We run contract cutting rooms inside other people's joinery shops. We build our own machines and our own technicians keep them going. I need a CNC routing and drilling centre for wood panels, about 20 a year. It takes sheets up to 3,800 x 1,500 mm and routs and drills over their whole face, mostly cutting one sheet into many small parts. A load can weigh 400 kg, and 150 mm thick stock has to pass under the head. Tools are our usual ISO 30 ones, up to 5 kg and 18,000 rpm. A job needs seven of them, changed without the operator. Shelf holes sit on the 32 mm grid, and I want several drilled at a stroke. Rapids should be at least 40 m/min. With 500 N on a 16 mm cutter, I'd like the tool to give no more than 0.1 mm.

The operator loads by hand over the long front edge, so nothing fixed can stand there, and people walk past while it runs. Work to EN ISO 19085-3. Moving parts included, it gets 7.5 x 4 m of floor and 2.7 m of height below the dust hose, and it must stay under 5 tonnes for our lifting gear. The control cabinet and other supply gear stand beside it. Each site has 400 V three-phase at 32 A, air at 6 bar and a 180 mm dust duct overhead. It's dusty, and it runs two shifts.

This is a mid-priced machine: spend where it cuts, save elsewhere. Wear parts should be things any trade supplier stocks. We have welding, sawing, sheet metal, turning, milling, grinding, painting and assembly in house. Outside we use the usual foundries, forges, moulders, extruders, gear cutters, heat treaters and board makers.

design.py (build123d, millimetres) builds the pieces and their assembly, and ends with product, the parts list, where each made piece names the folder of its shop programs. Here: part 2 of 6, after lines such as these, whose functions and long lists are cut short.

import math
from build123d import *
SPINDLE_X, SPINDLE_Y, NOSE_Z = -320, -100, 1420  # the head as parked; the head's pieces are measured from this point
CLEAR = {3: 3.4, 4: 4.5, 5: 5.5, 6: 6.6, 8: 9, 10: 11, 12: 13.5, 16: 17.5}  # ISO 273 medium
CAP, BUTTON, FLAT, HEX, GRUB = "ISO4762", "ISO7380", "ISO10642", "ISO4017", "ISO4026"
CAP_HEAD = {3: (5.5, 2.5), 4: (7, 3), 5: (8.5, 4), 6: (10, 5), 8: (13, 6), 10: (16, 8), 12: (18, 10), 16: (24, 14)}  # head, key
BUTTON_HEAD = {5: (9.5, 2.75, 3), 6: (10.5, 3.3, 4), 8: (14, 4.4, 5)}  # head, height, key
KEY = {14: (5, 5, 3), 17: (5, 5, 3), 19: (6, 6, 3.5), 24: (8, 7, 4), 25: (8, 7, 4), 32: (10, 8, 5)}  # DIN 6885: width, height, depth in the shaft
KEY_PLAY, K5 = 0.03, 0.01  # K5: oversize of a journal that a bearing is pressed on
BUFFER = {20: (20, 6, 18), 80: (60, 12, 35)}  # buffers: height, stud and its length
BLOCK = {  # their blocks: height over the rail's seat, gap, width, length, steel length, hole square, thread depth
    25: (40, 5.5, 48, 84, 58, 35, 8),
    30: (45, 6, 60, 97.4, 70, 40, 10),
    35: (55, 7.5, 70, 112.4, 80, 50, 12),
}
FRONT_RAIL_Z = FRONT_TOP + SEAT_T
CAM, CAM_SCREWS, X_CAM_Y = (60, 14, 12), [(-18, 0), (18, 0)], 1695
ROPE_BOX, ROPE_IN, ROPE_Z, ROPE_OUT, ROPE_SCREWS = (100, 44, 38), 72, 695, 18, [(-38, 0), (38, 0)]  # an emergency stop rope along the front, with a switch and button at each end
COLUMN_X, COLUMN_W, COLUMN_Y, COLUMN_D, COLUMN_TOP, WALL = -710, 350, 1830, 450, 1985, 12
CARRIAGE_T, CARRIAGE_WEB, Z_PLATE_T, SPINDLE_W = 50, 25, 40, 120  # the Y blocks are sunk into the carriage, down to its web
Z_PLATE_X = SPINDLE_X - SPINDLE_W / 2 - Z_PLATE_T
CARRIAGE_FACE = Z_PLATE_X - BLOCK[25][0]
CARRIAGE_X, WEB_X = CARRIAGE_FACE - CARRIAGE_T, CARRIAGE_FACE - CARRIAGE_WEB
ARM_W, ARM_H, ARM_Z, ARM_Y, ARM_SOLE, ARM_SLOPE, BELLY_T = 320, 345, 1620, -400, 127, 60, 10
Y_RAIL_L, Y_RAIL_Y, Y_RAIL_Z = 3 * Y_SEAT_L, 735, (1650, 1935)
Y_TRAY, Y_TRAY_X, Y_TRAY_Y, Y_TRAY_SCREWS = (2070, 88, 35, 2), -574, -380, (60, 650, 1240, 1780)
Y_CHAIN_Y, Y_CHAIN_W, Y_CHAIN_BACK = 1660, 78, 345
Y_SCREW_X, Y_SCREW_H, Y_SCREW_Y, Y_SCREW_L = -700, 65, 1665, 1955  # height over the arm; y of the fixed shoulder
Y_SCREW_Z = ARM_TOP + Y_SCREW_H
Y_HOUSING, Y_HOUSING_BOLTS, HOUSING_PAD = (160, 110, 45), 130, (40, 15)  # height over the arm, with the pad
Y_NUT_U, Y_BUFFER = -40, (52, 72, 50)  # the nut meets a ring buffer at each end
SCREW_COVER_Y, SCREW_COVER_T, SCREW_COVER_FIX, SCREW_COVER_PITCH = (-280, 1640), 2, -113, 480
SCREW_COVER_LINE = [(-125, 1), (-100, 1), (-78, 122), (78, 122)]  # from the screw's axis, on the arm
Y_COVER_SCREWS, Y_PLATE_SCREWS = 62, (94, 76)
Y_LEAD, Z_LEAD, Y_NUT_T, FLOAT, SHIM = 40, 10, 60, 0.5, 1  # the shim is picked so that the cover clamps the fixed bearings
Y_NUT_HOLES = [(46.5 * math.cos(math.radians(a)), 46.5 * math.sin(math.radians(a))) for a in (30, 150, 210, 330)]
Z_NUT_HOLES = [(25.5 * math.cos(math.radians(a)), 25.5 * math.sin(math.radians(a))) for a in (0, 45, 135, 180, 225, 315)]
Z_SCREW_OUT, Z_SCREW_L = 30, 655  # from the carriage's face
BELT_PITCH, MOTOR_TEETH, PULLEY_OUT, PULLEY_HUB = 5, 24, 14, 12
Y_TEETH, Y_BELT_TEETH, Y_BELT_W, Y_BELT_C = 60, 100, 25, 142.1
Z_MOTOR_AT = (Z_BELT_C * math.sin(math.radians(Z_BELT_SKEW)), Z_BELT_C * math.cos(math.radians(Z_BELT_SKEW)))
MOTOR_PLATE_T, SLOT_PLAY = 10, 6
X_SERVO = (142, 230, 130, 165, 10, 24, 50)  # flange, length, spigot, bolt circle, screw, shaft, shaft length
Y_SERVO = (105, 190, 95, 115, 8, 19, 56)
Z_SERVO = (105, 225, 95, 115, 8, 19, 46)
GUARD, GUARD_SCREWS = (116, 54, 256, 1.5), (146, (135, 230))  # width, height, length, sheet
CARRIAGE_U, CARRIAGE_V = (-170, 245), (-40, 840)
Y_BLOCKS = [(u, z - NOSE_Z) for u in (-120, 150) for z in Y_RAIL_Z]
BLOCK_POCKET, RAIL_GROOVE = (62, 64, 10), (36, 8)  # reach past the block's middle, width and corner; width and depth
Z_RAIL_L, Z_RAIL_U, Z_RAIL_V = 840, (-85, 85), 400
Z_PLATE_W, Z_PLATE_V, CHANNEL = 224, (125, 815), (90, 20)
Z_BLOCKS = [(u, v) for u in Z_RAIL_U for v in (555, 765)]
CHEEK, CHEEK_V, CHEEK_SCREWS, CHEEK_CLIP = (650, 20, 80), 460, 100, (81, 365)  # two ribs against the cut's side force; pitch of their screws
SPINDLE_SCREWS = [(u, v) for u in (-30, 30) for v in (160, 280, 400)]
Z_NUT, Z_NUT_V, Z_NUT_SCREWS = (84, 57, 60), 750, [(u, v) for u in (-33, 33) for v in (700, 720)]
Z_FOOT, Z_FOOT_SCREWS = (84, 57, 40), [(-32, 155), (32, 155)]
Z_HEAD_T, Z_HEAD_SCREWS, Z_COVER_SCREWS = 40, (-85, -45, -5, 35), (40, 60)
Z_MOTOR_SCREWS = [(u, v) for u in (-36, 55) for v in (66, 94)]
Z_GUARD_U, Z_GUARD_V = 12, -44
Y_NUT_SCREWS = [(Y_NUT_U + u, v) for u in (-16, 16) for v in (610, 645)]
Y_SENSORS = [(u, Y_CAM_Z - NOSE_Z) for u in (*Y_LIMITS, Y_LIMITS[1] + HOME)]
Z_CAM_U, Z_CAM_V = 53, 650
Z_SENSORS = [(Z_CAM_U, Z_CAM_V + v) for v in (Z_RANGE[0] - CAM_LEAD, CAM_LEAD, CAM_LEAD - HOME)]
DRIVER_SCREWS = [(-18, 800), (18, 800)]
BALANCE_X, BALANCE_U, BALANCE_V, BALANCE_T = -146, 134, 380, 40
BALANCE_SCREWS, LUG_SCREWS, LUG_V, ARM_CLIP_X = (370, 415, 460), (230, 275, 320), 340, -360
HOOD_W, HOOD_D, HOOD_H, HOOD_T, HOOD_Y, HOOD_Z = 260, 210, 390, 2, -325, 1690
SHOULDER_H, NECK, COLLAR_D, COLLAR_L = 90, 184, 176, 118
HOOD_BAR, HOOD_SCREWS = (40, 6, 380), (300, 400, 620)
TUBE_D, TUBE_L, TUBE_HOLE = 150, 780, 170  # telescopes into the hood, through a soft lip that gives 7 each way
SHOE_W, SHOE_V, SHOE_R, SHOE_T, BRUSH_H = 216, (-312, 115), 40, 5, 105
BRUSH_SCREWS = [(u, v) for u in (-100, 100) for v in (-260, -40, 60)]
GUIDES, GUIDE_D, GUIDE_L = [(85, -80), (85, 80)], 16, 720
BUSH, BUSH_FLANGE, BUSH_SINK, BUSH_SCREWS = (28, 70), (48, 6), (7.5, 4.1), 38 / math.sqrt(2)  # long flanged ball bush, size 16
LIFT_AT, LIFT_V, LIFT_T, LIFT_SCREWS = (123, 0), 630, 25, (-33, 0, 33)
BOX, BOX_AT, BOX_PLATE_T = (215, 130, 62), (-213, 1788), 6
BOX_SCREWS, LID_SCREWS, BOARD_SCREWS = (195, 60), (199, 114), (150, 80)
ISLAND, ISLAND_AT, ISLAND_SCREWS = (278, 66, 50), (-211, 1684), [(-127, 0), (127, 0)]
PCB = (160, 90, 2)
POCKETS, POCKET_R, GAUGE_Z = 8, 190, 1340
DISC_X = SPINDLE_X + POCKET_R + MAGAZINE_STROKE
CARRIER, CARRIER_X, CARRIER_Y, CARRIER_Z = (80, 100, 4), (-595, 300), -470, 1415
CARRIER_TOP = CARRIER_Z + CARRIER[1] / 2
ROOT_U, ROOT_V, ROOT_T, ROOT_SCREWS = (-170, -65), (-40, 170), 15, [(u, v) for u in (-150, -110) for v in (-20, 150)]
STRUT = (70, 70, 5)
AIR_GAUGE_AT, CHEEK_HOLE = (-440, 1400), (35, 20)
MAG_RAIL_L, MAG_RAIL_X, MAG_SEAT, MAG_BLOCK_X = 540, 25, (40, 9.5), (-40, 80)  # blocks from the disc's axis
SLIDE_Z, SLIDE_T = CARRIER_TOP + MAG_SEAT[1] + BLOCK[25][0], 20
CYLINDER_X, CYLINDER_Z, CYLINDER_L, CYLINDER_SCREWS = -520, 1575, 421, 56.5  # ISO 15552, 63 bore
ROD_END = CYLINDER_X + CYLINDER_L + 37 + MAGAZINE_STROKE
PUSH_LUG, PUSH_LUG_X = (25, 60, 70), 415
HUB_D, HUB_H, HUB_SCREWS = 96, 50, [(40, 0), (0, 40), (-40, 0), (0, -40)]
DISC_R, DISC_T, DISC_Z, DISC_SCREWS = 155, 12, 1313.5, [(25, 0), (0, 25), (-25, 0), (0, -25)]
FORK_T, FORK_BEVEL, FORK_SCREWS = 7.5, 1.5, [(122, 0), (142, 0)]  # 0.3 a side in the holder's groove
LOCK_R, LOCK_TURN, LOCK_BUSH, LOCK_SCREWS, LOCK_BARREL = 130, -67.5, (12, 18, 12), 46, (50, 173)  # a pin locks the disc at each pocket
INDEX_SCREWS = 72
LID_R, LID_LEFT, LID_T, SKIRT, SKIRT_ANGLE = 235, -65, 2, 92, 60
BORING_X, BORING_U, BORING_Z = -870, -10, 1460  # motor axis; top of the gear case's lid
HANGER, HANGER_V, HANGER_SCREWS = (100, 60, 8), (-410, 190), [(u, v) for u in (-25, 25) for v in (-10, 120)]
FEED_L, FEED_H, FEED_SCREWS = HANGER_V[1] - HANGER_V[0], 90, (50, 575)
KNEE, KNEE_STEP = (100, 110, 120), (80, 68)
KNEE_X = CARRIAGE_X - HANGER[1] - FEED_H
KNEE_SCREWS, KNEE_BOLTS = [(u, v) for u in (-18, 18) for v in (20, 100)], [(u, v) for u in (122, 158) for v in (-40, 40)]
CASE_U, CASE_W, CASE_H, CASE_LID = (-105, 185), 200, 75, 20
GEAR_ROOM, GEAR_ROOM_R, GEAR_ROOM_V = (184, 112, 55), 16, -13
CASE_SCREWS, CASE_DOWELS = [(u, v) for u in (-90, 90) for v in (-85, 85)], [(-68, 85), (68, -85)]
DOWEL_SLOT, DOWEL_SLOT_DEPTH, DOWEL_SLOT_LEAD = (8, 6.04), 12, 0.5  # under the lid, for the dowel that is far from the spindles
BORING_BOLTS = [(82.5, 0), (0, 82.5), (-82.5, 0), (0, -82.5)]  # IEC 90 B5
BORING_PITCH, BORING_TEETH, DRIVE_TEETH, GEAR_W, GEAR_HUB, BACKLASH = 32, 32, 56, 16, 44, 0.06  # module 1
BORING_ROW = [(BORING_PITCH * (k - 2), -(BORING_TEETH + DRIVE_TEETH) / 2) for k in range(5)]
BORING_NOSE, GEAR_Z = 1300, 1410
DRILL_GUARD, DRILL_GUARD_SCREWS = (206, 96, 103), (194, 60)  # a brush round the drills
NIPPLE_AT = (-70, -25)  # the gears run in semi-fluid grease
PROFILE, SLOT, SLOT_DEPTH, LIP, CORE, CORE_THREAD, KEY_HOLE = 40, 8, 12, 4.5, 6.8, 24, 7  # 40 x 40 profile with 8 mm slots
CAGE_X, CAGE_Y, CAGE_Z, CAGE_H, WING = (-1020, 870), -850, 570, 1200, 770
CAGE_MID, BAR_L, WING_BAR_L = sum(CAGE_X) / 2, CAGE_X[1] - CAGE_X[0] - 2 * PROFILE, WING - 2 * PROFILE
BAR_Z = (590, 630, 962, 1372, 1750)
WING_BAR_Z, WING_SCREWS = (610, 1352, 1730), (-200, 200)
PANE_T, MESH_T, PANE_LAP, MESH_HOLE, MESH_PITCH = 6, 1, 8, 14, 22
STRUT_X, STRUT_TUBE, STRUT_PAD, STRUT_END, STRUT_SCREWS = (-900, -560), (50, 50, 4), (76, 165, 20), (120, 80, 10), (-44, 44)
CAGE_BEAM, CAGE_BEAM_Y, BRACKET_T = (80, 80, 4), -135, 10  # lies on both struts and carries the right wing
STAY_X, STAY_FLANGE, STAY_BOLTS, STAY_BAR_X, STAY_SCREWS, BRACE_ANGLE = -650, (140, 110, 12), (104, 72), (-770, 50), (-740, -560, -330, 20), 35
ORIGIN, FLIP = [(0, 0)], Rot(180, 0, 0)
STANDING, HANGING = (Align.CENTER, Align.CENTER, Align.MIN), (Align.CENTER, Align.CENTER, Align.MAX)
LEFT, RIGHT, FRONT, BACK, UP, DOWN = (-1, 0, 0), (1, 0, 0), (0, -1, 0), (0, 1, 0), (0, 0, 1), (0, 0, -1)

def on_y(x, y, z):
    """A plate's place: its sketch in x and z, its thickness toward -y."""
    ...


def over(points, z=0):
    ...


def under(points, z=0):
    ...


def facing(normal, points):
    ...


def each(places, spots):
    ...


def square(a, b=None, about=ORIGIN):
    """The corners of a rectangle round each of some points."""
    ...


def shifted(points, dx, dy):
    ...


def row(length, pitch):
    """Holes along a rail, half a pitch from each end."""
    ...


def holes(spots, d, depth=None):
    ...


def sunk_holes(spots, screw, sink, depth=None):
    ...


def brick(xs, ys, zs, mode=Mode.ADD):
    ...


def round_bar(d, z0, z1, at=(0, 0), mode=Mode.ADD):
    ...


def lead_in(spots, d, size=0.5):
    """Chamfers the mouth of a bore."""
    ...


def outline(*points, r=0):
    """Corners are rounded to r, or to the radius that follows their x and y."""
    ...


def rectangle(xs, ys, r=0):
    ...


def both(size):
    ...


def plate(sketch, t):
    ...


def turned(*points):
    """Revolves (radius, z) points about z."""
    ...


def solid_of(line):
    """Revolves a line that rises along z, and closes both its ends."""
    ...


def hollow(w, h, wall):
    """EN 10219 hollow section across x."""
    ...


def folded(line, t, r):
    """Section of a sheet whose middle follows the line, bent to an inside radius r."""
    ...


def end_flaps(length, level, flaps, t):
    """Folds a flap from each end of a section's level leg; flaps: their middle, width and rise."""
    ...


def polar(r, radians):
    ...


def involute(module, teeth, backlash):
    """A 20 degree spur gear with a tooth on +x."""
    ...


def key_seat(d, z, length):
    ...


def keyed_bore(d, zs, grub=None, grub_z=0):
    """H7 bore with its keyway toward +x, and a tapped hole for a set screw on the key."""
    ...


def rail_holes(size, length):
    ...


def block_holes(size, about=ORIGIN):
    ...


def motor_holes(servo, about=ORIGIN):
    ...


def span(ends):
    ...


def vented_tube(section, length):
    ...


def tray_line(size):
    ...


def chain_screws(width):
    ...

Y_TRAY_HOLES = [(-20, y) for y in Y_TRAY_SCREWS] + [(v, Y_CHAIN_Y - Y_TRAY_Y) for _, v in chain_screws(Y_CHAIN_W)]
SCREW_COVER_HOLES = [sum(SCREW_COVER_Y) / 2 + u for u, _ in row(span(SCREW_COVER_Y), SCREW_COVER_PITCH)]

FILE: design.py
def make_y_chain_tray():
    length, _, _, t = Y_TRAY
    with BuildPart() as tray:
        plate(folded(tray_line(Y_TRAY), t, t), length)
        holes(facing(FRONT, [(u, 0, length - y) for u, y in Y_TRAY_HOLES]), CLEAR[6], 5)
    return tray.part


# ---------------------------------------------------------------- Y drive
AIR_AT, AIR_SCREWS = (-830, -345), [(0, -50), (0, 50)]


def make_housing_pad():
    with BuildPart() as pad:
        Box(Y_HOUSING[0], *HOUSING_PAD, align=STANDING)
        holes(over([(u, 0) for u in both(Y_HOUSING_BOLTS)]), CLEAR[10])
    return pad.part


def make_y_screw_cover():
    """Open to the right, where the nut's bracket runs."""
    with BuildPart() as cover:
        plate(folded(SCREW_COVER_LINE, SCREW_COVER_T, SCREW_COVER_T), span(SCREW_COVER_Y))
        holes(facing(FRONT, [(SCREW_COVER_FIX, 0, SCREW_COVER_Y[1] - y) for y in SCREW_COVER_HOLES]), CLEAR[6], 5)
    return cover.part


def y_housing(seat):
    w, h, t = Y_HOUSING
    with BuildPart() as housing:
        brick(both(w), (HOUSING_PAD[1] - Y_SCREW_H, h - Y_SCREW_H), (-t, 0))
        holes(over(ORIGIN), 52)
        holes(over(ORIGIN), 62, seat)
        lead_in(over(ORIGIN), 62)
        holes(over(square(Y_COVER_SCREWS)), 6, 16)
        sunk_holes(facing(BACK, [(u, h - Y_SCREW_H, -t / 2) for u in both(Y_HOUSING_BOLTS)]), 10, 21, h)
    return housing.part


def make_y_rear_housing():
    """Locates the 7206 pair, and carries the motor's plate."""
    with BuildPart() as housing:
        add(y_housing(Y_PAIR[2] + SHIM))
        holes(under(square(*Y_PLATE_SCREWS), -Y_HOUSING[2]), 8, 21)
        holes(under(ORIGIN, -Y_HOUSING[2]), 64, 8)  # room for the lock nut's socket
    return housing.part


def make_y_front_housing():
    """The 6206 floats in it as the screw warms."""
    return y_housing(Y_FLOAT[2] + FLOAT)


def make_y_bearing_cover():
    with BuildPart() as cover:
        plate(rectangle(both(82), both(82), 8), 8)
        holes(over(ORIGIN), 52)
        holes(over(square(Y_COVER_SCREWS)), CLEAR[6])
    return cover.part


def slots(points, screw, t, rotation=0):
    with BuildSketch() as sketch:
        with Locations(*points):
            SlotCenterToCenter(SLOT_PLAY, CLEAR[screw], rotation=rotation)
    extrude(sketch.sketch, t, mode=Mode.SUBTRACT)


Y_GUARD_U = -60


def make_y_motor_plate():
    """x runs from the screw to the motor; the slots tension the belt."""
    with BuildPart() as mount:
        plate(rectangle((-58, Y_BELT_C + 58), both(170), 6), MOTOR_PLATE_T)
        holes(over(ORIGIN), 66)
        holes(over([(Y_BELT_C, 0)]), Y_SERVO[2])
        lead_in(under([(Y_BELT_C, 0)]), Y_SERVO[2])
        holes(over(motor_holes(Y_SERVO, [(Y_BELT_C, 0)])), 8)
        slots(square(*Y_PLATE_SCREWS[::-1]), 8, MOTOR_PLATE_T)
        holes(over([(Y_GUARD_U + u, v) for u in GUARD_SCREWS[1] for v in both(GUARD_SCREWS[0])]), 5)
    return mount.part


def guard_line():
    w, h, _, t = GUARD
    return [(-82, t / 2), (-w / 2, t / 2), (-w / 2, h), (w / 2, h), (w / 2, t / 2), (82, t / 2)]


GUARD_FLAPS = (0, GUARD[0] - 8, 3 - GUARD[1])


def make_belt_guard():
    with BuildPart() as guard:
        plate(folded(guard_line(), GUARD[3], GUARD[3]), GUARD[2])
        end_flaps(GUARD[2], GUARD[1], GUARD_FLAPS, GUARD[3])
        holes(facing(FRONT, [(u, 0, z) for u in both(GUARD_SCREWS[0]) for z in GUARD_SCREWS[1]]), CLEAR[5], 5)
    return guard.part


Y_NUT_REACH = CARRIAGE_X - Y_SCREW_X


def make_y_nut_bracket():
    """Reaches from the carriage over the chain to the nut."""
    with BuildPart() as bracket:
        plate(outline((Y_NUT_REACH, -15), (Y_NUT_REACH, 50), (-68, 50), (-90, -50), (64, -50), (79, -15, 12), r=2), Y_NUT_T)
        holes(over(ORIGIN), 73)
        lead_in(under(ORIGIN), 73)
        holes(under(Y_NUT_HOLES), 10, 28)
        holes(facing(RIGHT, [(Y_NUT_REACH, v + NOSE_Z - Y_SCREW_Z, Y_NUT_T / 2 + u - Y_NUT_U) for u, v in Y_NUT_SCREWS]), 10, 28)
    return bracket.part


# ---------------------------------------------------------------- Carriage and Z slide
Z_RAIL_HOLES = [(u, Z_RAIL_V + v) for u in Z_RAIL_U for v, _ in rail_holes(25, Z_RAIL_L)]
EDGE_HOLES = CARRIAGE_T - CARRIAGE_WEB / 2


def block_pocket(u):
    """Its ends: it is open to the nearer edge, for the block's grease nipple."""
    reach, _, r = BLOCK_POCKET
    return (CARRIAGE_U[0] - 2 * r, u + reach) if u < 0 else (u - reach, CARRIAGE_U[1] + 2 * r)


def make_carriage():
    with BuildPart() as carriage:
        plate(rectangle(CARRIAGE_U, CARRIAGE_V, 3), CARRIAGE_T)
        for u, v in Y_BLOCKS:
            extrude(Pos(0, v) * rectangle(block_pocket(u), both(BLOCK_POCKET[1]), BLOCK_POCKET[2]), CARRIAGE_T - CARRIAGE_WEB, dir=UP, mode=Mode.SUBTRACT)
        for z in Y_RAIL_Z:
            extrude(Pos(0, z - NOSE_Z) * rectangle(CARRIAGE_U, both(RAIL_GROOVE[0])), RAIL_GROOVE[1], dir=UP, mode=Mode.SUBTRACT)
        sunk_holes(over(block_holes(30, Y_BLOCKS) + shifted(HANGER_SCREWS, BORING_U, 0), CARRIAGE_T), 8, 9)
        sunk_holes(over(Y_NUT_SCREWS + ROOT_SCREWS, CARRIAGE_T), 10, 11)
        sunk_holes(under([(BALANCE_U, v) for v in BALANCE_SCREWS]), 10, 11)
        holes(over(Z_RAIL_HOLES + Z_FOOT_SCREWS, CARRIAGE_T) + under(DRIVER_SCREWS), 6, 18)
        holes(over(Y_SENSORS + Z_SENSORS), 12)
        holes(facing(BACK, [(u, CARRIAGE_V[1], EDGE_HOLES) for u in Z_HEAD_SCREWS]), 8, 24)
        holes(facing(LEFT, [(CARRIAGE_U[0], v, EDGE_HOLES) for v in HOOD_SCREWS]), 8, 22)
    return carriage.part


DRIVER_T, DRIVER_LINE = 4, [(-2, -18), (-2, 48), (Y_TRAY_X - CARRIAGE_X - 44, 48)]


def make_y_chain_driver():
    with BuildPart() as driver:
        extrude(folded(DRIVER_LINE, DRIVER_T, DRIVER_T), 32, dir=UP, both=True)
        holes(facing(RIGHT, [(0, 0, u) for u, _ in DRIVER_SCREWS]), CLEAR[6], 8)
        holes(facing(BACK, [(Y_TRAY_X - CARRIAGE_X - v, 50, 0) for _, v in chain_screws(Y_CHAIN_W)]), CLEAR[6], 8)
    return driver.part


Z_HEAD_U = -Z_SCREW_OUT - CARRIAGE_WEB
Z_BUFFERS = [(30, -80), (30, 80)]


def make_z_head():
    """Sits on the carriage's top edge and holds the screw's 7204 pair."""
    with BuildPart() as head:
        plate(rectangle((Z_HEAD_U, 80), (-100, 110), 6), Z_HEAD_T)
        holes(over(ORIGIN), 40)
        holes(under(ORIGIN), Z_PAIR[1], Z_PAIR[2] + SHIM)
        lead_in(under(ORIGIN), Z_PAIR[1])
        holes(over(ORIGIN, Z_HEAD_T), 50, 7)  # room for the lock nut's socket
        holes(under(square(*Z_COVER_SCREWS)), 5, 14)
        holes(under(Z_BUFFERS), 6, 22)
        holes(over(Z_MOTOR_SCREWS, Z_HEAD_T), 8, 22)
        sunk_holes(over([(Z_HEAD_U + CARRIAGE_WEB / 2, v) for v in Z_HEAD_SCREWS], Z_HEAD_T), 8, 11)
    return head.part


def make_z_bearing_cover():
    with BuildPart() as cover:
        plate(rectangle(both(56), both(80), 8), 8)
        holes(over(ORIGIN), 38)
        holes(over(square(*Z_COVER_SCREWS)), CLEAR[5])
    return cover.part


def make_z_motor_plate():
    with BuildPart() as mount:
        plate(rectangle((Z_GUARD_U - 84, Z_GUARD_U + 84), (48, 248), 6), MOTOR_PLATE_T)
        holes(over([Z_MOTOR_AT]), Z_SERVO[2])
        lead_in(under([Z_MOTOR_AT]), Z_SERVO[2])
        holes(over(motor_holes(Z_SERVO, [Z_MOTOR_AT])), 8)
        slots(Z_MOTOR_SCREWS, 8, MOTOR_PLATE_T, 90)
        holes(over([(Z_GUARD_U + u, Z_GUARD_V + v) for u in both(GUARD_SCREWS[0]) for v in GUARD_SCREWS[1]]), 5)
    return mount.part


def make_z_nut_housing():
    """z runs down the screw, y toward the Z plate."""
    w, d, h = Z_NUT
    with BuildPart() as housing:
        brick(both(w), (Z_SCREW_OUT - d, Z_SCREW_OUT), (0, h))
        holes(over(ORIGIN), 40)
        lead_in(under(ORIGIN), 40)
        holes(under(Z_NUT_HOLES), 6, 18)
        holes(facing(BACK, [(u, Z_SCREW_OUT, Z_NUT_V - v) for u, v in Z_NUT_SCREWS]), 8, 20)
    return housing.part


Z_FOOT_V, Z_FOOT_BUFFERS = CARRIAGE_V[1] - Z_SCREW_L, [(-29.5, 0), (29.5, 0)]


def make_z_foot():
    """The 6004 floats between its shoulder and the bases of the two buffers."""
    w, d, h = Z_FOOT
    with BuildPart() as foot:
        brick(both(w), (-Z_SCREW_OUT, d - Z_SCREW_OUT), (0, h))
        holes(over(ORIGIN), 36)
        holes(under(ORIGIN), 42, Z_FLOAT[2] + FLOAT)
        lead_in(under(ORIGIN), 42)
        holes(under(Z_FOOT_BUFFERS), 6, 22)
        sunk_holes(facing(BACK, [(u, d - Z_SCREW_OUT, Z_FOOT_V - v) for u, v in Z_FOOT_SCREWS]), 6, 12, d)
    return foot.part


LIFT_HOLES = [(u, LIFT_V + LIFT_T / 2) for u in LIFT_SCREWS]
CHEEK_HOLES = [(u, CHEEK_V + v) for u in Z_RAIL_U for v, _ in row(7 * CHEEK_SCREWS, CHEEK_SCREWS)]


def make_z_plate():
    with BuildPart() as slide:
        plate(rectangle(both(Z_PLATE_W), Z_PLATE_V, 3), Z_PLATE_T)
        brick(both(CHANNEL[0]), Z_PLATE_V, (0, CHANNEL[1]), Mode.SUBTRACT)  # room for the ball screw
        sunk_holes(over(block_holes(25, Z_BLOCKS), Z_PLATE_T), 6, 22)
        holes(over(Z_NUT_SCREWS), CLEAR[8])
        sunk_holes(under(SPINDLE_SCREWS + LIFT_HOLES), 8, CHANNEL[1] + 9)
        sunk_holes(under(CHEEK_HOLES), 10, 11)
        holes(under([(Z_CAM_U, Z_CAM_V + u) for u, _ in CAM_SCREWS]), 5, 16)
        holes(facing(RIGHT, [(Z_PLATE_W / 2, v, Z_PLATE_T / 2) for v in LUG_SCREWS]), 8, 24)
    return slide.part


def make_z_cheek():
    """x runs up the slide, y toward the front."""
    with BuildPart() as cheek:
        Box(*CHEEK, align=STANDING)
        holes(under([(v - CHEEK_V, 0) for u, v in CHEEK_HOLES if u > 0]), 10, 22)
        holes(over([(CHEEK_CLIP[1] - CHEEK_V, Z_RAIL_U[1] - CHEEK_CLIP[0])], CHEEK[2]), 5, 14)
    return cheek.part


def make_balance_arm():
    reach, root = BALANCE_X - CARRIAGE_FACE, BALANCE_SCREWS[-1] + 20 - BALANCE_V
    with BuildPart() as arm:
        plate(outline((0, -30), (reach + 28, -30), (reach + 28, 0), (reach - 45, 0, 20), (40, root), (0, root), r=2), BALANCE_T)
        holes(facing(BACK, [(reach, 0, BALANCE_T / 2)]), 30, 31)  # M30 x 1.5 nose of the cylinder
        holes(facing(LEFT, [(0, v - BALANCE_V, BALANCE_T / 2) for v in BALANCE_SCREWS]), 10, 28)
        holes(under([(ARM_CLIP_X - CARRIAGE_FACE, 0)]), 5, 14)
    return arm.part


def make_balance_lug():
    reach, root = BALANCE_X - Z_PLATE_X, LUG_SCREWS[0] - 20 - LUG_V
    with BuildPart() as lug:
        plate(outline((0, 0), (0, root), (Z_PLATE_T, root), (reach + 20, -38), (reach + 20, 0), r=2), BALANCE_T)
        sunk_holes(under([(Z_PLATE_T / 2, v - LUG_V) for v in LUG_SCREWS]), 8, 12)
        holes(facing(BACK, [(reach, 0, Z_PLATE_W / 2 + BALANCE_T - BALANCE_U)]), 10, 28)  # M10 x 1.25 rod end
    return lug.part


# ---------------------------------------------------------------- Dust hood and shoe
def hood_line(depth):
    return [((depth - HOOD_T) / 2, 0), ((depth - HOOD_T) / 2, HOOD_H), ((NECK - HOOD_T) / 2, HOOD_H + SHOULDER_H)]


def hood_wall(depth, width, neck):
    top = HOOD_H + SHOULDER_H
    with BuildPart() as wall:
        extrude(folded(hood_line(depth), HOOD_T, HOOD_T), width, dir=UP, both=True)
        with BuildSketch(Plane.YZ):
            Polygon((0, -width / 2), (HOOD_H, -width / 2), (top, -neck / 2), (top + 1, -neck / 2), (top + 1, neck / 2), (top, neck / 2), (HOOD_H, width / 2), (0, width / 2), align=None)
        extrude(amount=depth, mode=Mode.INTERSECT)
    return wall.part


def make_hood_face():
    return hood_wall(HOOD_D, HOOD_W, NECK)


SIDE_GAP = 2 * HOOD_T + 0.4  # the sides stand between the faces


def make_hood_side():
    return hood_wall(HOOD_W, HOOD_D - SIDE_GAP, NECK - SIDE_GAP)


def make_hood_top():
    with BuildPart() as top:
        Box(NECK, NECK, HOOD_T, align=HANGING)
        holes(over(ORIGIN), COLLAR_D - 8)
    return top.part


def make_hood_floor():
    with BuildPart() as floor:
        Box(HOOD_W, HOOD_D, HOOD_T, align=HANGING)
        holes(over(ORIGIN), TUBE_HOLE)
    return floor.part


def round_tube(d, length):
    with BuildPart() as tube:
        round_bar(d, 0, length)
        holes(over(ORIGIN), d - 2 * HOOD_T)
    return tube.part


def make_hood_collar():
    return round_tube(COLLAR_D, COLLAR_L)


def make_dust_tube():
    return round_tube(TUBE_D, TUBE_L)


def make_hood_bar():
    w, t, h = HOOD_BAR
    with BuildPart() as bar:
        plate(rectangle((-w, 0), (0, h)), t)
        holes(over([(CARRIAGE_X + EDGE_HOLES - SPINDLE_X + HOOD_W / 2, v + NOSE_Z - HOOD_Z) for v in HOOD_SCREWS]), CLEAR[8])
    return bar.part


ISLAND_OFF = (ISLAND_AT[0] - BOX_AT[0], ISLAND_AT[1] - BOX_AT[1])


def make_box_plate():
    (u, v), (w, h) = ISLAND_OFF, (BOX[0] / 2, BOX[1] / 2)
    left, right, low, high = u - ISLAND[0] / 2, u + ISLAND[0] / 2, v - ISLAND[1] / 2, v + ISLAND[1] / 2
    with BuildPart() as mount:
        plate(outline((left, low), (right, low), (right, high), (w, high), (w, h), (-w, h), (-w, high), (left, high), r=4), BOX_PLATE_T)
        holes(over(square(*BOX_SCREWS) + shifted(ISLAND_SCREWS, u, v)), 5)
    return mount.part


TUBE_AT = (0, HOOD_Y - SPINDLE_Y)


def make_shoe_plate():
    with BuildPart() as shoe:
        plate(rectangle(both(SHOE_W), SHOE_V, SHOE_R), SHOE_T)
        holes(over(ORIGIN), 106)  # round the spindle's nose
        holes(over([TUBE_AT]), TUBE_D - 8)
        holes(over(GUIDES), CLEAR[8])
        holes(over(BRUSH_SCREWS), CLEAR[4])
    return shoe.part


def make_guide_rod():
    with BuildPart() as rod:
        round_bar(GUIDE_D, 0, GUIDE_L)
        holes(under(ORIGIN), 8, 24)
    return rod.part


def make_lift_bracket():
    """Its root stands between the cheeks."""
    half = [(-SPINDLE_W / 2, 73), (30, 73, 8), (30, 104), (110, 104), (150, 25)]
    with BuildPart() as bracket:
        plate(outline(*[(x, -y, *r) for x, y, *r in half], *half[::-1], r=4), LIFT_T)
        holes(over(GUIDES), GUIDE_D + 2)
        holes(over(square(BUSH_SCREWS, about=GUIDES), LIFT_T), 4, 14)
        holes(over([LIFT_AT]), 22)  # M22 x 1.5 nose of the cylinder
        holes(facing(LEFT, [(-SPINDLE_W / 2, u, LIFT_T / 2) for u in LIFT_SCREWS]), 8, 22)
    return bracket.part


YOKE_U = 66


def make_shoe_yoke():
    with BuildPart() as yoke:
        plate(outline((YOKE_U, -98), (106, -98), (140, -18), (140, 18), (106, 98), (YOKE_U, 98), r=4), LIFT_T)
        holes(over(GUIDES), GUIDE_D)
        holes(over([LIFT_AT]), 10)  # M10 x 1.25 rod end
        for u, v in GUIDES:
            holes(facing(BACK if v > 0 else FRONT, [(u, math.copysign(98, v), LIFT_T / 2)]), 8, 14)
    return yoke.part


# ---------------------------------------------------------------- Tool magazine
STRUT_Y = (CARRIER_Y + CARRIER[0] / 2, SPINDLE_Y + ROOT_U[1] - 8)


def make_magazine_carrier():
    length, h = span(CARRIER_X), CARRIER[1]
    with BuildPart() as carrier:
        extrude(hollow(*CARRIER), length)
        with BuildSketch(Plane.XZ):
            Polygon((length, h / 2), (length - h, -h / 2), (length, -h / 2), align=None)
        extrude(amount=CARRIER[0], both=True, mode=Mode.SUBTRACT)
        holes(facing(FRONT, [(AIR_GAUGE_AT[0] - CARRIER_X[0], -CARRIER[0] / 2, AIR_GAUGE_AT[1] - CARRIER_Z)]), 10, 8)
    return carrier.part


def make_carrier_strut():
    with BuildPart() as strut:
        extrude(hollow(*STRUT), span(STRUT_Y))
    return strut.part


def make_carrier_root():
    with BuildPart() as root:
        plate(rectangle(ROOT_U, ROOT_V, 5), ROOT_T)
        holes(over(ROOT_SCREWS), 10)
    return root.part


def make_cylinder_post():
    with BuildPart() as post:
        plate(rectangle(both(CARRIER[0]), (CARRIER_TOP - CYLINDER_Z, 40)), WALL)
        holes(over(ORIGIN), 46)
        holes(over(square(CYLINDER_SCREWS)), CLEAR[8])
    return post.part


def make_carrier_cheek():
    with BuildPart() as cheek:
        plate(outline((0, -100), (120, -100), (120, 10), (15, 125), (0, 135)), 8)
        holes(over([CHEEK_HOLE]), 14)  # the gauge's hose
    return cheek.part


MAG_RAIL_V = CARRIER_Y - SPINDLE_Y
MAG_BLOCKS = [(u, MAG_RAIL_V) for u in MAG_BLOCK_X]
LOCK_AT = polar(LOCK_R, math.radians(LOCK_TURN))
PUSH_SCREWS = [(PUSH_LUG_X + PUSH_LUG[0] / 2 - DISC_X, MAG_RAIL_V + v) for v in (-18, 18)]


def make_magazine_slide():
    front, right = MAG_RAIL_V - 35, PUSH_LUG_X + PUSH_LUG[0] + 4 - DISC_X
    with BuildPart() as slide:
        plate(outline((-85, front), (right, front), (right, front + 70), (130, front + 130), (70, 60), (-58, 60), (-58, front + 120), (-85, front + 70), r=14), SLIDE_T)
        holes(over(ORIGIN), 60)
        lead_in(under(ORIGIN), 60)
        holes(over(HUB_SCREWS + square(INDEX_SCREWS)), 6)
        sunk_holes(over(block_holes(25, MAG_BLOCKS), SLIDE_T), 6, SLIDE_T - 9)
        holes(over([LOCK_AT]), 20)
        lead_in(under([LOCK_AT]), 20)
        holes(under(square(LOCK_SCREWS, about=[LOCK_AT])), 5, 14)
        holes(over(PUSH_SCREWS), CLEAR[8])
    return slide.part


PUSH_H = CYLINDER_Z - SLIDE_Z - SLIDE_T
COUPLER_X = ROD_END + 12  # set on the rod's thread so that the fork stops on the spindle's axis, then locked
COUPLER_D, COUPLER_L = 24, PUSH_LUG_X - COUPLER_X


def make_push_lug():
    with BuildPart() as lug:
        Box(*PUSH_LUG, align=STANDING)
        holes(facing(RIGHT, [(PUSH_LUG[0] / 2, 0, PUSH_H)]), CLEAR[10])
        holes(under([(0, v - MAG_RAIL_V) for _, v in PUSH_SCREWS]), 8, 22)
    return lug.part


def make_rod_coupler():
    with BuildPart() as coupler:
        round_bar(COUPLER_D, 0, COUPLER_L)
        holes(under(ORIGIN), 16, 38)  # M16 x 1.5 rod end
        holes(over(ORIGIN, COUPLER_L), 10, 28)
    return coupler.part


HUB_OUTSIDE = [(29.5, HUB_H + 5), (29.99, HUB_H + 4.5), (29.99, HUB_H), (HUB_D / 2, HUB_H), (HUB_D / 2, 0)]
HUB_BORE = [(24, HUB_H + 5), (23.49, HUB_H + 4.5), (23.49, HUB_H - 12), (20.5, HUB_H - 12), (20.5, 12), (23.49, 12), (23.49, 0.5), (24, 0)]


def make_magazine_hub():
    """Two 6005 bearings, one from each end; the spigot centres it in the slide."""
    with BuildPart() as hub:
        turned(*HUB_OUTSIDE[::-1], *HUB_BORE)
        holes(over(HUB_SCREWS), CLEAR[6])
    return hub.part


HUB_Z = SLIDE_Z - HUB_H
SHAFT_SEAT = HUB_Z - DISC_Z - DISC_T  # heights on the shaft are from the disc's top
SHAFT_CLIP, SHAFT_GROOVE, SHAFT_FLANGE, SHAFT_L, SHAFT_KEY = SHAFT_SEAT + HUB_H, (23.9, 1.3), (35, 12), 276, (256, 32)
SHAFT_LINE = [(6.5, SHAFT_L), (6.99, SHAFT_L - 0.5), (6.99, SHAFT_CLIP + 7), (11.5, SHAFT_CLIP + 7), (12.5 + K5 / 2, SHAFT_CLIP + 6), (12.5 + K5 / 2, SHAFT_SEAT),
              (15, SHAFT_SEAT), (15, SHAFT_FLANGE[1]), SHAFT_FLANGE, (SHAFT_FLANGE[0], 0), (14.99, 0), (14.99, -5.5), (14.5, -6)]


def make_magazine_shaft():
    with BuildPart() as shaft:
        solid_of(SHAFT_LINE[::-1])
        with BuildSketch(Plane.XY.offset(SHAFT_CLIP)):
            Circle(SHAFT_FLANGE[0])
            Circle(SHAFT_GROOVE[0] / 2, mode=Mode.SUBTRACT)
        extrude(amount=SHAFT_GROOVE[1], mode=Mode.SUBTRACT)
        holes(over(DISC_SCREWS), 6)
        key_seat(14, *SHAFT_KEY)
    return shaft.part


POCKET_TURNS = [Rot(0, 0, 360 * k / POCKETS) for k in range(POCKETS)]


def make_magazine_disc():
    with BuildPart() as disc:
        round_bar(2 * DISC_R, 0, DISC_T)
        holes(over(ORIGIN), 30)
        lead_in(over(ORIGIN, DISC_T), 30)
        holes(over(DISC_SCREWS), CLEAR[6])
        holes(each(POCKET_TURNS, over(FORK_SCREWS)), 5)
        holes(each(POCKET_TURNS, over([LOCK_AT])), LOCK_BUSH[1])
        with PolarLocations(80, POCKETS, 180 / POCKETS):
            Hole(22)
    return disc.part


FORK_FLARE = [(POCKET_R + 18, 25.5), (POCKET_R + 6, 21.5)]


def make_tool_fork():
    """Its two fingers spring over the 44 mm groove of an ISO 30 holder, 0.5 a side; their flared tips are bevelled above and below, to find it."""
    with BuildPart() as fork:
        with BuildSketch():
            half = [(110, 16), (135, 16, 6), (152, 28), (POCKET_R + 18, 28), *FORK_FLARE, (POCKET_R, 21.5)]
            add(outline(*[(x, -y, *r) for x, y, *r in half], *half[::-1]))
            with Locations((POCKET_R, 0)):
                Circle(22.05, mode=Mode.SUBTRACT)
            with Locations((POCKET_R - 24, 0)):
                SlotOverall(26, 10, mode=Mode.SUBTRACT)
        extrude(amount=FORK_T)
        for side in (-1, 1):
            tip, root = (Vector(x, side * y) for x, y in FORK_FLARE)
            for z in (0, FORK_T):
                with BuildSketch(Plane((tip + root) / 2 + Vector(0, 0, z), x_dir=UP, z_dir=tip - root)) as bevel:
                    RegularPolygon(FORK_BEVEL, 4)
                extrude(bevel.sketch, (tip - root).length, both=True, mode=Mode.SUBTRACT)
        holes(over(FORK_SCREWS), CLEAR[5])
    return fork.part


LID_SIDE = LID_R * math.tan(math.pi / 8)
LID_FLAPS = [(-90, LID_LEFT, LID_SIDE - 3), (-45, 3 - LID_SIDE, LID_SIDE - 3), (0, 3 - LID_SIDE, LID_SIDE - 3), (45, 3 - LID_SIDE, LID_SIDE - 3), (90, 3 - LID_SIDE, -LID_LEFT)]  # way, ends


def make_magazine_cover():
    """An octagon with five folded skirts, open toward the spindle."""
    corner = LID_R + 1.5 * LID_T * math.tan(math.radians(SKIRT_ANGLE / 2))
    flap = [(LID_R - 5, -LID_T / 2), (corner, -LID_T / 2), (corner + SKIRT * math.cos(math.radians(SKIRT_ANGLE)), -LID_T / 2 - SKIRT * math.sin(math.radians(SKIRT_ANGLE)))]
    with BuildPart() as cover:
        extrude(outline((LID_LEFT, -LID_R), (LID_SIDE, -LID_R), (LID_R, -LID_SIDE), (LID_R, LID_SIDE), (LID_SIDE, LID_R), (LID_LEFT, LID_R)), LID_T, dir=DOWN)
        for way, start, end in LID_FLAPS:
            extrude(Rot(0, 0, way) * on_y(0, end, 0) * folded(flap, LID_T, LID_T), end - start, dir=polar(1, math.radians(way - 90)))
        holes(over(ORIGIN), 42)
        holes(over(HUB_SCREWS), CLEAR[6])
        holes(over([LOCK_AT]), LOCK_BARREL[0] + 2)
    return cover.part


# ---------------------------------------------------------------- Boring unit
def make_boring_hanger():
    """x runs up from the nose's level, z toward the carriage."""
    with BuildPart() as hanger:
        extrude(Pos(HANGER_V[0], 0, 0) * hollow(*HANGER), FEED_L)
        holes(over([(v, u) for u, v in HANGER_SCREWS], HANGER[1] / 2), 8, 12)
        holes(under(square(*FEED_SCREWS[::-1], about=[(sum(HANGER_V) / 2, 0)]), -HANGER[1] / 2), 8, 12)
    return hanger.part


def make_boring_knee():
    w, d, h = KNEE
    right = KNEE_X - BORING_X
    with BuildPart() as knee:
        brick((right - w, right), both(d), (0, h))
        brick((right - w, right - w + KNEE_STEP[0]), both(d), (KNEE_STEP[1], h), Mode.SUBTRACT)
        sunk_holes(over(KNEE_BOLTS, KNEE_STEP[1]), 8, 24)
        sunk_holes(facing(LEFT, [(right - w, u, v) for u, v in KNEE_SCREWS if v < KNEE_STEP[1]]), 8, KNEE_STEP[0], w)
        holes(facing(RIGHT, [(right, u, v) for u, v in KNEE_SCREWS if v > KNEE_STEP[1]]), CLEAR[8], w)
    return knee.part


QUILL_BEARING, TOP_BEARING, QUILL_SEAL, WAVE = (17, 30, 7), (15, 28, 7), (17, 30, 7), (24.7, 29.6, 0.4, 1.5)  # 6903, 6902; the wave washer's height is as fitted
TOP_SEAT, ROW_AT = TOP_BEARING[1] + 0.02, [BORING_ROW[2]]  # the lid slips over the upper bearings by hand; retaining compound keeps them from creeping


def make_gear_case():
    w, d, h = GEAR_ROOM
    with BuildPart() as case:
        extrude(rectangle(CASE_U, both(CASE_W), 10), CASE_H, dir=DOWN)
        extrude(rectangle(both(w), (GEAR_ROOM_V - d / 2, GEAR_ROOM_V + d / 2), GEAR_ROOM_R), h, dir=DOWN, mode=Mode.SUBTRACT)
        holes(over(BORING_ROW, -h), QUILL_BEARING[1], QUILL_BEARING[2] + WAVE[3])  # H7: the outer ring floats on its wave washer
        holes(under(BORING_ROW, -CASE_H), *QUILL_SEAL[1:])
        lead_in(over(BORING_ROW, -h) + under(BORING_ROW, -CASE_H), QUILL_BEARING[1])
        holes(over(BORING_ROW), 24)
        holes(under(square(*DRILL_GUARD_SCREWS, about=ROW_AT), -CASE_H), 4, 12)
        nipple = facing(FRONT, [(NIPPLE_AT[0], -CASE_W / 2, NIPPLE_AT[1])])
        holes(nipple, 6, 10)
        holes(nipple, 5, (CASE_W - d) / 2)
        holes(over(CASE_SCREWS), 6, 20)
        holes(over(CASE_DOWELS), 6, 12)
        holes(over(KNEE_BOLTS), 8, 24)
    return case.part


def dowel_slot():
    """It points at the other dowel: that one places the lid, and this one only keeps it from turning."""
    (u, v), (round_u, round_v) = CASE_DOWELS
    with BuildSketch() as slot:
        with Locations((u, v)):
            SlotOverall(*DOWEL_SLOT, rotation=math.degrees(math.atan2(round_v - v, round_u - u)))
    return slot.sketch


def make_gear_case_lid():
    """It and the motor's flange go on with liquid gasket."""
    with BuildPart() as lid:
        plate(rectangle(CASE_U, both(CASE_W), 10), CASE_LID)
        extrude(dowel_slot(), DOWEL_SLOT_DEPTH, dir=UP, mode=Mode.SUBTRACT)
        chamfer(lid.edges(Select.LAST).group_by(Axis.Z)[0], DOWEL_SLOT_LEAD)
        holes(under(BORING_ROW), TOP_SEAT, TOP_BEARING[2])
        lead_in(under(BORING_ROW), TOP_SEAT)
        holes(under(BORING_ROW), 22, 9)
        holes(over(ORIGIN), 32)
        holes(over(ORIGIN, CASE_LID), X_SERVO[2] + 0.12, 4)  # IEC 90 B5 spigot, with play for a milled recess
        holes(over(BORING_BOLTS), 10)
        sunk_holes(over(CASE_SCREWS, CASE_LID), 6, 7)
        holes(over(CASE_DOWELS[1:]), 6)
        holes(over(KNEE_BOLTS), CLEAR[8])
    return lid.part


CASE_Z = BORING_Z - CASE_LID

QUILL = (CASE_Z - GEAR_ROOM[2] - BORING_NOSE, GEAR_Z - BORING_NOSE, CASE_Z - BORING_NOSE)  # lower shoulder, gear, upper shoulder
QUILL_R, TOP_R, QUILL_NECKS, SEAL_Z = (QUILL_BEARING[0] + K5) / 2, (TOP_BEARING[0] + K5) / 2, (10, 9), CASE_Z - CASE_H - BORING_NOSE
QUILL_LINE = [(8, 0), (8.4, 0.4), (8.4, SEAL_Z - 3), (QUILL_R, SEAL_Z - 2), (QUILL_R, QUILL[0]), (QUILL_NECKS[0], QUILL[0]), (QUILL_NECKS[0], QUILL[1]), (QUILL_NECKS[1], QUILL[1]),
              (QUILL_NECKS[1], QUILL[2]), (TOP_R, QUILL[2]), (TOP_R, QUILL[2] + 6.5), (7, QUILL[2] + 7)]
DRILL_SEAT, DRILL_GRUB = (10, 24), 10  # for the 10 mm shank of a dowel drill; height of its set screw


def make_boring_spindle():
    with BuildPart() as spindle:
        solid_of(QUILL_LINE)
        plate(Pos(0, 0, QUILL[1]) * involute(1, BORING_TEETH, BACKLASH), GEAR_W)
        holes(under(ORIGIN), *DRILL_SEAT)
        holes(facing(RIGHT, [(8.5, 0, DRILL_GRUB)]), 5, 6)
    return spindle.part


def make_boring_gear():
    with BuildPart() as gear:
        plate(involute(1, DRIVE_TEETH, BACKLASH), GEAR_W)
        round_bar(GEAR_HUB, GEAR_W, GEAR_W + PULLEY_HUB)
        keyed_bore(24, (0, GEAR_W + PULLEY_HUB), 6, GEAR_W + PULLEY_HUB / 2)
    return gear.part


# ---------------------------------------------------------------- Cage
def profile_points():
    h, s = PROFILE / 2, SLOT / 2
    half = [(h - 1.5, h), (s, h), (s, h - LIP), (10, h - LIP), (10, h - 7), (5, h - SLOT_DEPTH)]
    side = half + [(-x, y) for x, y in half[::-1]]
    return side + [(-y, x) for x, y in side] + [(-x, -y) for x, y in side] + [(y, -x) for x, y in side]


def profile_bar(length, tapped=(), drilled=()):
    """Along x about its middle, its core tapped at both ends."""
    with BuildPart() as bar:
        extrude(Plane.YZ * outline(*profile_points()), length / 2, both=True)
        holes(facing(RIGHT, [(0, 0, 0)]), CORE)
        holes(facing(RIGHT, [(length / 2, 0, 0)]) + facing(LEFT, [(-length / 2, 0, 0)]), 8, CORE_THREAD)
        for d, places in ((8, tapped), (CLEAR[8], drilled)):
            if places:
                holes(facing(BACK, [(x, 0, 0) for x in places]), d)
    return bar.part


def make_cage_bar():
    return profile_bar(BAR_L)


TOP_BAR_HOLES, SILL_HOLES = [x - CAGE_MID for x in STAY_SCREWS], [x + u - CAGE_MID for x in STRUT_X for u in STRUT_SCREWS]


def make_top_bar():
    return profile_bar(BAR_L, tapped=TOP_BAR_HOLES)


def make_sill_bar():
    return profile_bar(BAR_L, tapped=SILL_HOLES)


def make_wing_bar():
    return profile_bar(WING_BAR_L, drilled=WING_SCREWS)


def make_cage_post():
    """Along x from its foot. The heads of the bars' screws slide into its slots, and are tightened through the cross holes."""
    with BuildPart() as post:
        extrude(Plane.YZ * outline(*profile_points()), CAGE_H)
        holes(facing(RIGHT, [(0, 0, 0)]), CORE)
        holes(facing(BACK, [(z - CAGE_Z, 0, 0) for z in BAR_Z]) + over([(z - CAGE_Z, 0) for z in WING_BAR_Z]), KEY_HOLE)
    return post.part


def pane_size(tier):
    return BAR_L + 2 * PANE_LAP, BAR_Z[tier + 2] - BAR_Z[tier + 1] - PROFILE + 2 * PANE_LAP


def mesh_count(tier):
    return [int((size - 2 * PANE_LAP - 10) // MESH_PITCH) for size in pane_size(tier)]


def pane(tier, t):
    with BuildPart() as sheet:
        Box(*pane_size(tier), t)
    return sheet.part


def make_pane():
    return pane(2, PANE_T)


def make_lower_pane():
    return pane(0, PANE_T - MESH_T)


def make_middle_pane():
    return pane(1, PANE_T - MESH_T)


def mesh_panel(tier):
    rim, hole = Wire.make_rect(*pane_size(tier)), Wire.make_rect(MESH_HOLE, MESH_HOLE)
    field = GridLocations(MESH_PITCH, MESH_PITCH, *mesh_count(tier)).locations
    with BuildPart() as panel:
        plate(Face(rim, [hole.moved(at) for at in field]), MESH_T)
    return panel.part


def make_lower_mesh():
    return mesh_panel(0)


def make_middle_mesh():
    return mesh_panel(1)


CAGE_BACK = CAGE_Y + PROFILE
CAGE_STRUT_Y = (CAGE_BACK + STRUT_END[2], 0)
STRUT_TOP = FRONT_RAIL_Z + BLOCK[35][0]


def make_cage_strut():
    with BuildPart() as strut:
        extrude(hollow(*STRUT_TUBE), span(CAGE_STRUT_Y))
    return strut.part


WING_Y = CAGE_Y + WING / 2
CAGE_BEAM_X = (STRUT_X[0] - STRUT_TUBE[0] / 2 - 10, CAGE_X[1] - PROFILE - BRACKET_T)


def make_cage_beam():
    with BuildPart() as beam:
        extrude(hollow(*CAGE_BEAM), span(CAGE_BEAM_X))
    return beam.part


def make_cage_bracket():
    """Caps the beam and reaches forward along the wing's lowest bar; it is drawn from that bar's middle."""
    front, (near, back), top = WING_SCREWS[0] - 25, (CAGE_BEAM_Y - WING_Y + u for u in both(CAGE_BEAM[0] + 12)), STRUT_TOP + CAGE_BEAM[1] + 6 - WING_BAR_Z[0]
    with BuildPart() as bracket:
        plate(outline((front, -PROFILE / 2), (back, -PROFILE / 2), (back, top), (near, top), (front, PROFILE / 2), r=5), BRACKET_T)
        holes(over([(u, 0) for u in WING_SCREWS]), CLEAR[8])
    return bracket.part


def make_strut_pad():
    w, length, t = STRUT_PAD
    with BuildPart() as pad:
        plate(rectangle(both(w), (38 - length, 38), 6), t)
        holes(over(block_holes(35)), CLEAR[8])
    return pad.part


def make_strut_end():
    w, h, t = STRUT_END
    with BuildPart() as end:
        plate(rectangle(both(w), (18 - h - 4, 18), 6), t)
        holes(over([(u, 0) for u in STRUT_SCREWS]), CLEAR[8])
    return end.part


STAY_TUBE, BRACE_TUBE, STAY_BAR_T = (60, 36, 4), (30, 30, 3), 10
STAY_Y = (CAGE_BACK + STAY_BAR_T, ARM_Y - WALL - STAY_FLANGE[2])
BRACE_RISE = 320
BRACE_L = BRACE_RISE / math.sin(math.radians(BRACE_ANGLE))


def make_stay_flange():
    with BuildPart() as flange:
        plate(rectangle(both(STAY_FLANGE[0]), both(STAY_FLANGE[1]), 8), STAY_FLANGE[2])
        slots(square(*STAY_BOLTS), 10, STAY_FLANGE[2], 90)  # the cage's height is set by the front rail
    return flange.part


def make_stay_tube():
    return vented_tube(STAY_TUBE, span(STAY_Y))


def make_stay_bar():
    with BuildPart() as bar:
        Box(span(STAY_BAR_X), PROFILE, STAY_BAR_T, align=STANDING)
        holes(over([(x - sum(STAY_BAR_X) / 2, 0) for x in STAY_SCREWS]), CLEAR[8])
    return bar.part


def make_stay_brace():
    """Mitred to the stay at x = 0 and to the bar at its far end."""
    w = BRACE_TUBE[0]
    near, far = w * math.tan(math.radians(BRACE_ANGLE)), w / math.tan(math.radians(BRACE_ANGLE))
    with BuildPart() as brace:
        extrude(Pos(-100, 0, 0) * hollow(*BRACE_TUBE), BRACE_L + 200)
        extrude(outline((near, -w), (BRACE_L - far, -w), (BRACE_L + far, w), (-near, w)), w, dir=UP, both=True, mode=Mode.INTERSECT)
        holes(under([(BRACE_L / 2, 0)], -w / 2), 7, 6)  # vent
    return brace.part


def make_interface_board():
    with BuildPart() as board:
        Box(*PCB, align=STANDING)
        holes(over(square(*BOARD_SCREWS)), 3.2)
    return board.part


# ---------------------------------------------------------------- Standard parts
def socket(key, top, depth):
    with BuildSketch(Plane.XY.offset(top)) as hexagon:
        RegularPolygon(key / 2, 6, major_radius=False)
    extrude(hexagon.sketch, -depth, mode=Mode.SUBTRACT)


def make_screw(kind, d, length):
    r = d / 2
    shank = [(0, -length), (r - 0.6, -length), (r, 0.6 - length)]
    with BuildPart() as screw:
        if kind == CAP:
            head, key = CAP_HEAD[d]
            turned(*shank, (r, 0), (head / 2, 0), (head / 2, 0.9 * d), (head / 2 - 0.1 * d, d), (0, d))
            socket(key, d, 0.55 * d)
        elif kind == BUTTON:
            head, h, key = BUTTON_HEAD[d]
            turned(*shank, (r, 0), (head / 2, 0), (head / 2, 0.15 * h), (0.4 * head, 0.65 * h), (0.25 * head, h), (0, h))
            socket(key, h, 0.6 * h)
        elif kind == FLAT:
            turned(*shank, (r, -0.62 * d), (1.12 * d, 0), (0, 0))
            socket(2 * d / 3, 0, 0.4 * d)
        elif kind == GRUB:
            turned(*shank, (r, 0), (0, 0))
            socket(r, 0, 0.39 * length)
        else:
            turned(*shank, (r, 0), (0, 0))
            with BuildSketch():
                RegularPolygon(0.75 * d, 6, major_radius=False)
            extrude(amount=0.625 * d)
    return screw.part


def make_nut(d, key, h):
    with BuildPart() as nut:
        with BuildSketch():
            RegularPolygon(key / 2, 6, major_radius=False)
            Circle(d / 2, mode=Mode.SUBTRACT)
        extrude(amount=h)
    return nut.part


def make_dowel(d, length):
    with BuildPart() as dowel:
        round_bar(d, 0, length)
        chamfer(dowel.edges().filter_by(GeomType.CIRCLE), 0.5)
    return dowel.part


def make_key(d, length):
    with BuildPart() as key:
        with BuildSketch():
            SlotOverall(length, KEY[d][0])
        extrude(amount=KEY[d][1])
    return key.part


def make_ring(bore, d, width):
    with BuildPart() as ring:
        round_bar(d, 0, width)
        holes(over(ORIGIN), bore)
    return ring.part


def bearing_ring(bore, d, width, seat):
    with BuildPart() as ring:
        add(make_ring(bore, d, width))
        chamfer(ring.edges().filter_by(GeomType.CIRCLE).group_by(SortBy.RADIUS)[seat], 0.4)
    return ring.part


def make_inner_ring(bore, d, width):
    return bearing_ring(bore, bore + 0.32 * (d - bore), width, 0)


def make_outer_ring(bore, d, width):
    return bearing_ring(bore + 0.32 * (d - bore) + 0.1, d, width, -1)


def ball_row(bore, d, width, play=0, mode=Mode.ADD):
    with Locations((0, 0, width / 2)):
        Torus((bore + d) / 4, width / 4 + play, mode=mode)


def make_floating_inner(bore, d, width):
    """With the row of balls, which holds the floating outer ring against its wave washer."""
    with BuildPart() as ring:
        add(make_inner_ring(bore, d, width))
        ball_row(bore, d, width)
    return ring.part


def make_floating_outer(bore, d, width):
    with BuildPart() as ring:
        add(make_outer_ring(bore, d, width))
        ball_row(bore, d, width, 0.05, Mode.SUBTRACT)
    return ring.part


def make_lock_nut(bore, d, width):
    with BuildPart() as nut:
        turned((bore / 2, 0), (0.63 * bore, 0), (d / 2, 1.5), (d / 2, width), (bore / 2, width))
        with PolarLocations(d / 2, 4):
            Box(4, 4, 3 * width, mode=Mode.SUBTRACT)
    return nut.part


CIRCLIP = {20: (19, 1.2, 4, 2.6, 3.6), 25: (23.9, 1.2, 4.4, 3, 4.2), 30: (28.6, 1.5, 5, 3.5, 4.2)}  # DIN 471: groove, thickness, lug, width, gap


def make_circlip(d):
    groove, t, lug, width, gap = CIRCLIP[d]
    inner, across = groove / 2, gap / 2 + 2
    down = math.sqrt((inner + lug - 2) ** 2 - across**2)
    with BuildPart() as clip:
        with BuildSketch() as flat:
            with Locations((0, 0.2 * width)):
                Circle(inner + 0.8 * width)
            with Locations((-across, -0.6 * inner), (across, -0.6 * inner)):
                Rectangle(4, inner + lug, align=(Align.CENTER, Align.MAX))
            Circle(inner + lug, mode=Mode.INTERSECT)
            Circle(inner, mode=Mode.SUBTRACT)
            Rectangle(gap, inner + 2 * lug, align=(Align.CENTER, Align.MAX), mode=Mode.SUBTRACT)
            fillet(flat.vertices(), 0.15 * width)
            with Locations((-across, -down), (across, -down)):
                Circle(1, mode=Mode.SUBTRACT)  # for the pliers
        extrude(amount=t)
    return clip.part


def make_buffer(d):
    h, stud, length = BUFFER[d]
    with BuildPart() as buffer:
        turned((0, -length), (stud / 2, -length), (stud / 2, 0), (d / 2, 0), (d / 2, h - 2), (d / 2 - 2, h), (0, h))
    return buffer.part


def make_nipple_head():
    """DIN 71412 A, from its seat."""
    with BuildPart() as head:
        with BuildSketch():
            RegularPolygon(3.5, 6, major_radius=False)
        extrude(amount=3)
        solid_of([(3, 3), (2.45, 4.4), (2.45, 5.8), (3.25, 6.8), (3.25, 7.9), (1.6, 10.5)])
    return head.part


def make_grease_nipple():
    with BuildPart() as nipple:
        add(make_nipple_head())
        solid_of([(2.4, -5.5), (3, -4.9), (3, 0)])
        holes(under(ORIGIN, -5.5), 2.5, 8.5)
    return nipple.part


def make_wave_washer():
    bore, d, t, high = WAVE
    turns = [math.radians(10 * k) for k in range(36)]
    rims = [Edge.make_spline([(*polar(r, a), (high - t) / 2 * (1 + math.cos(3 * a))) for a in turns], periodic=True) for r in (bore / 2, d / 2)]
    with BuildPart() as washer:
        extrude(Face.make_surface_from_curves(*rims), t, dir=UP)
    return washer.part


def make_shaft_seal():
    """DIN 3760 A; the lip faces +z."""
    r, out, w = QUILL_SEAL[0] / 2, QUILL_SEAL[1] / 2, QUILL_SEAL[2]
    with BuildPart() as seal:
        turned((out - 0.5, 0), (out, 0.7), (out, w - 0.7), (out - 0.5, w), (out - 1.8, w), (out - 1.8, 2), (r + 2, 2), (r + 2.5, w - 1), (r + 1.6, w - 0.4), (r, w - 2), (r + 1.4, 2), (r + 1.5, 0))
    return seal.part


def make_eye_bolt():
    with BuildPart() as bolt:
        solid_of([(2.4, -13), (3, -12.4), (3, 0), (10, 0), (10, 2.7), (2.2, 6)])
        with Locations(Pos(0, 0, ROPE_OUT) * Rot(0, 90, 0)):
            Torus(14, 3.9)
    return bolt.part


def make_o_ring(bore, cord):
    with BuildPart() as ring:
        Torus((bore + cord) / 2, cord / 2)
    return ring.part
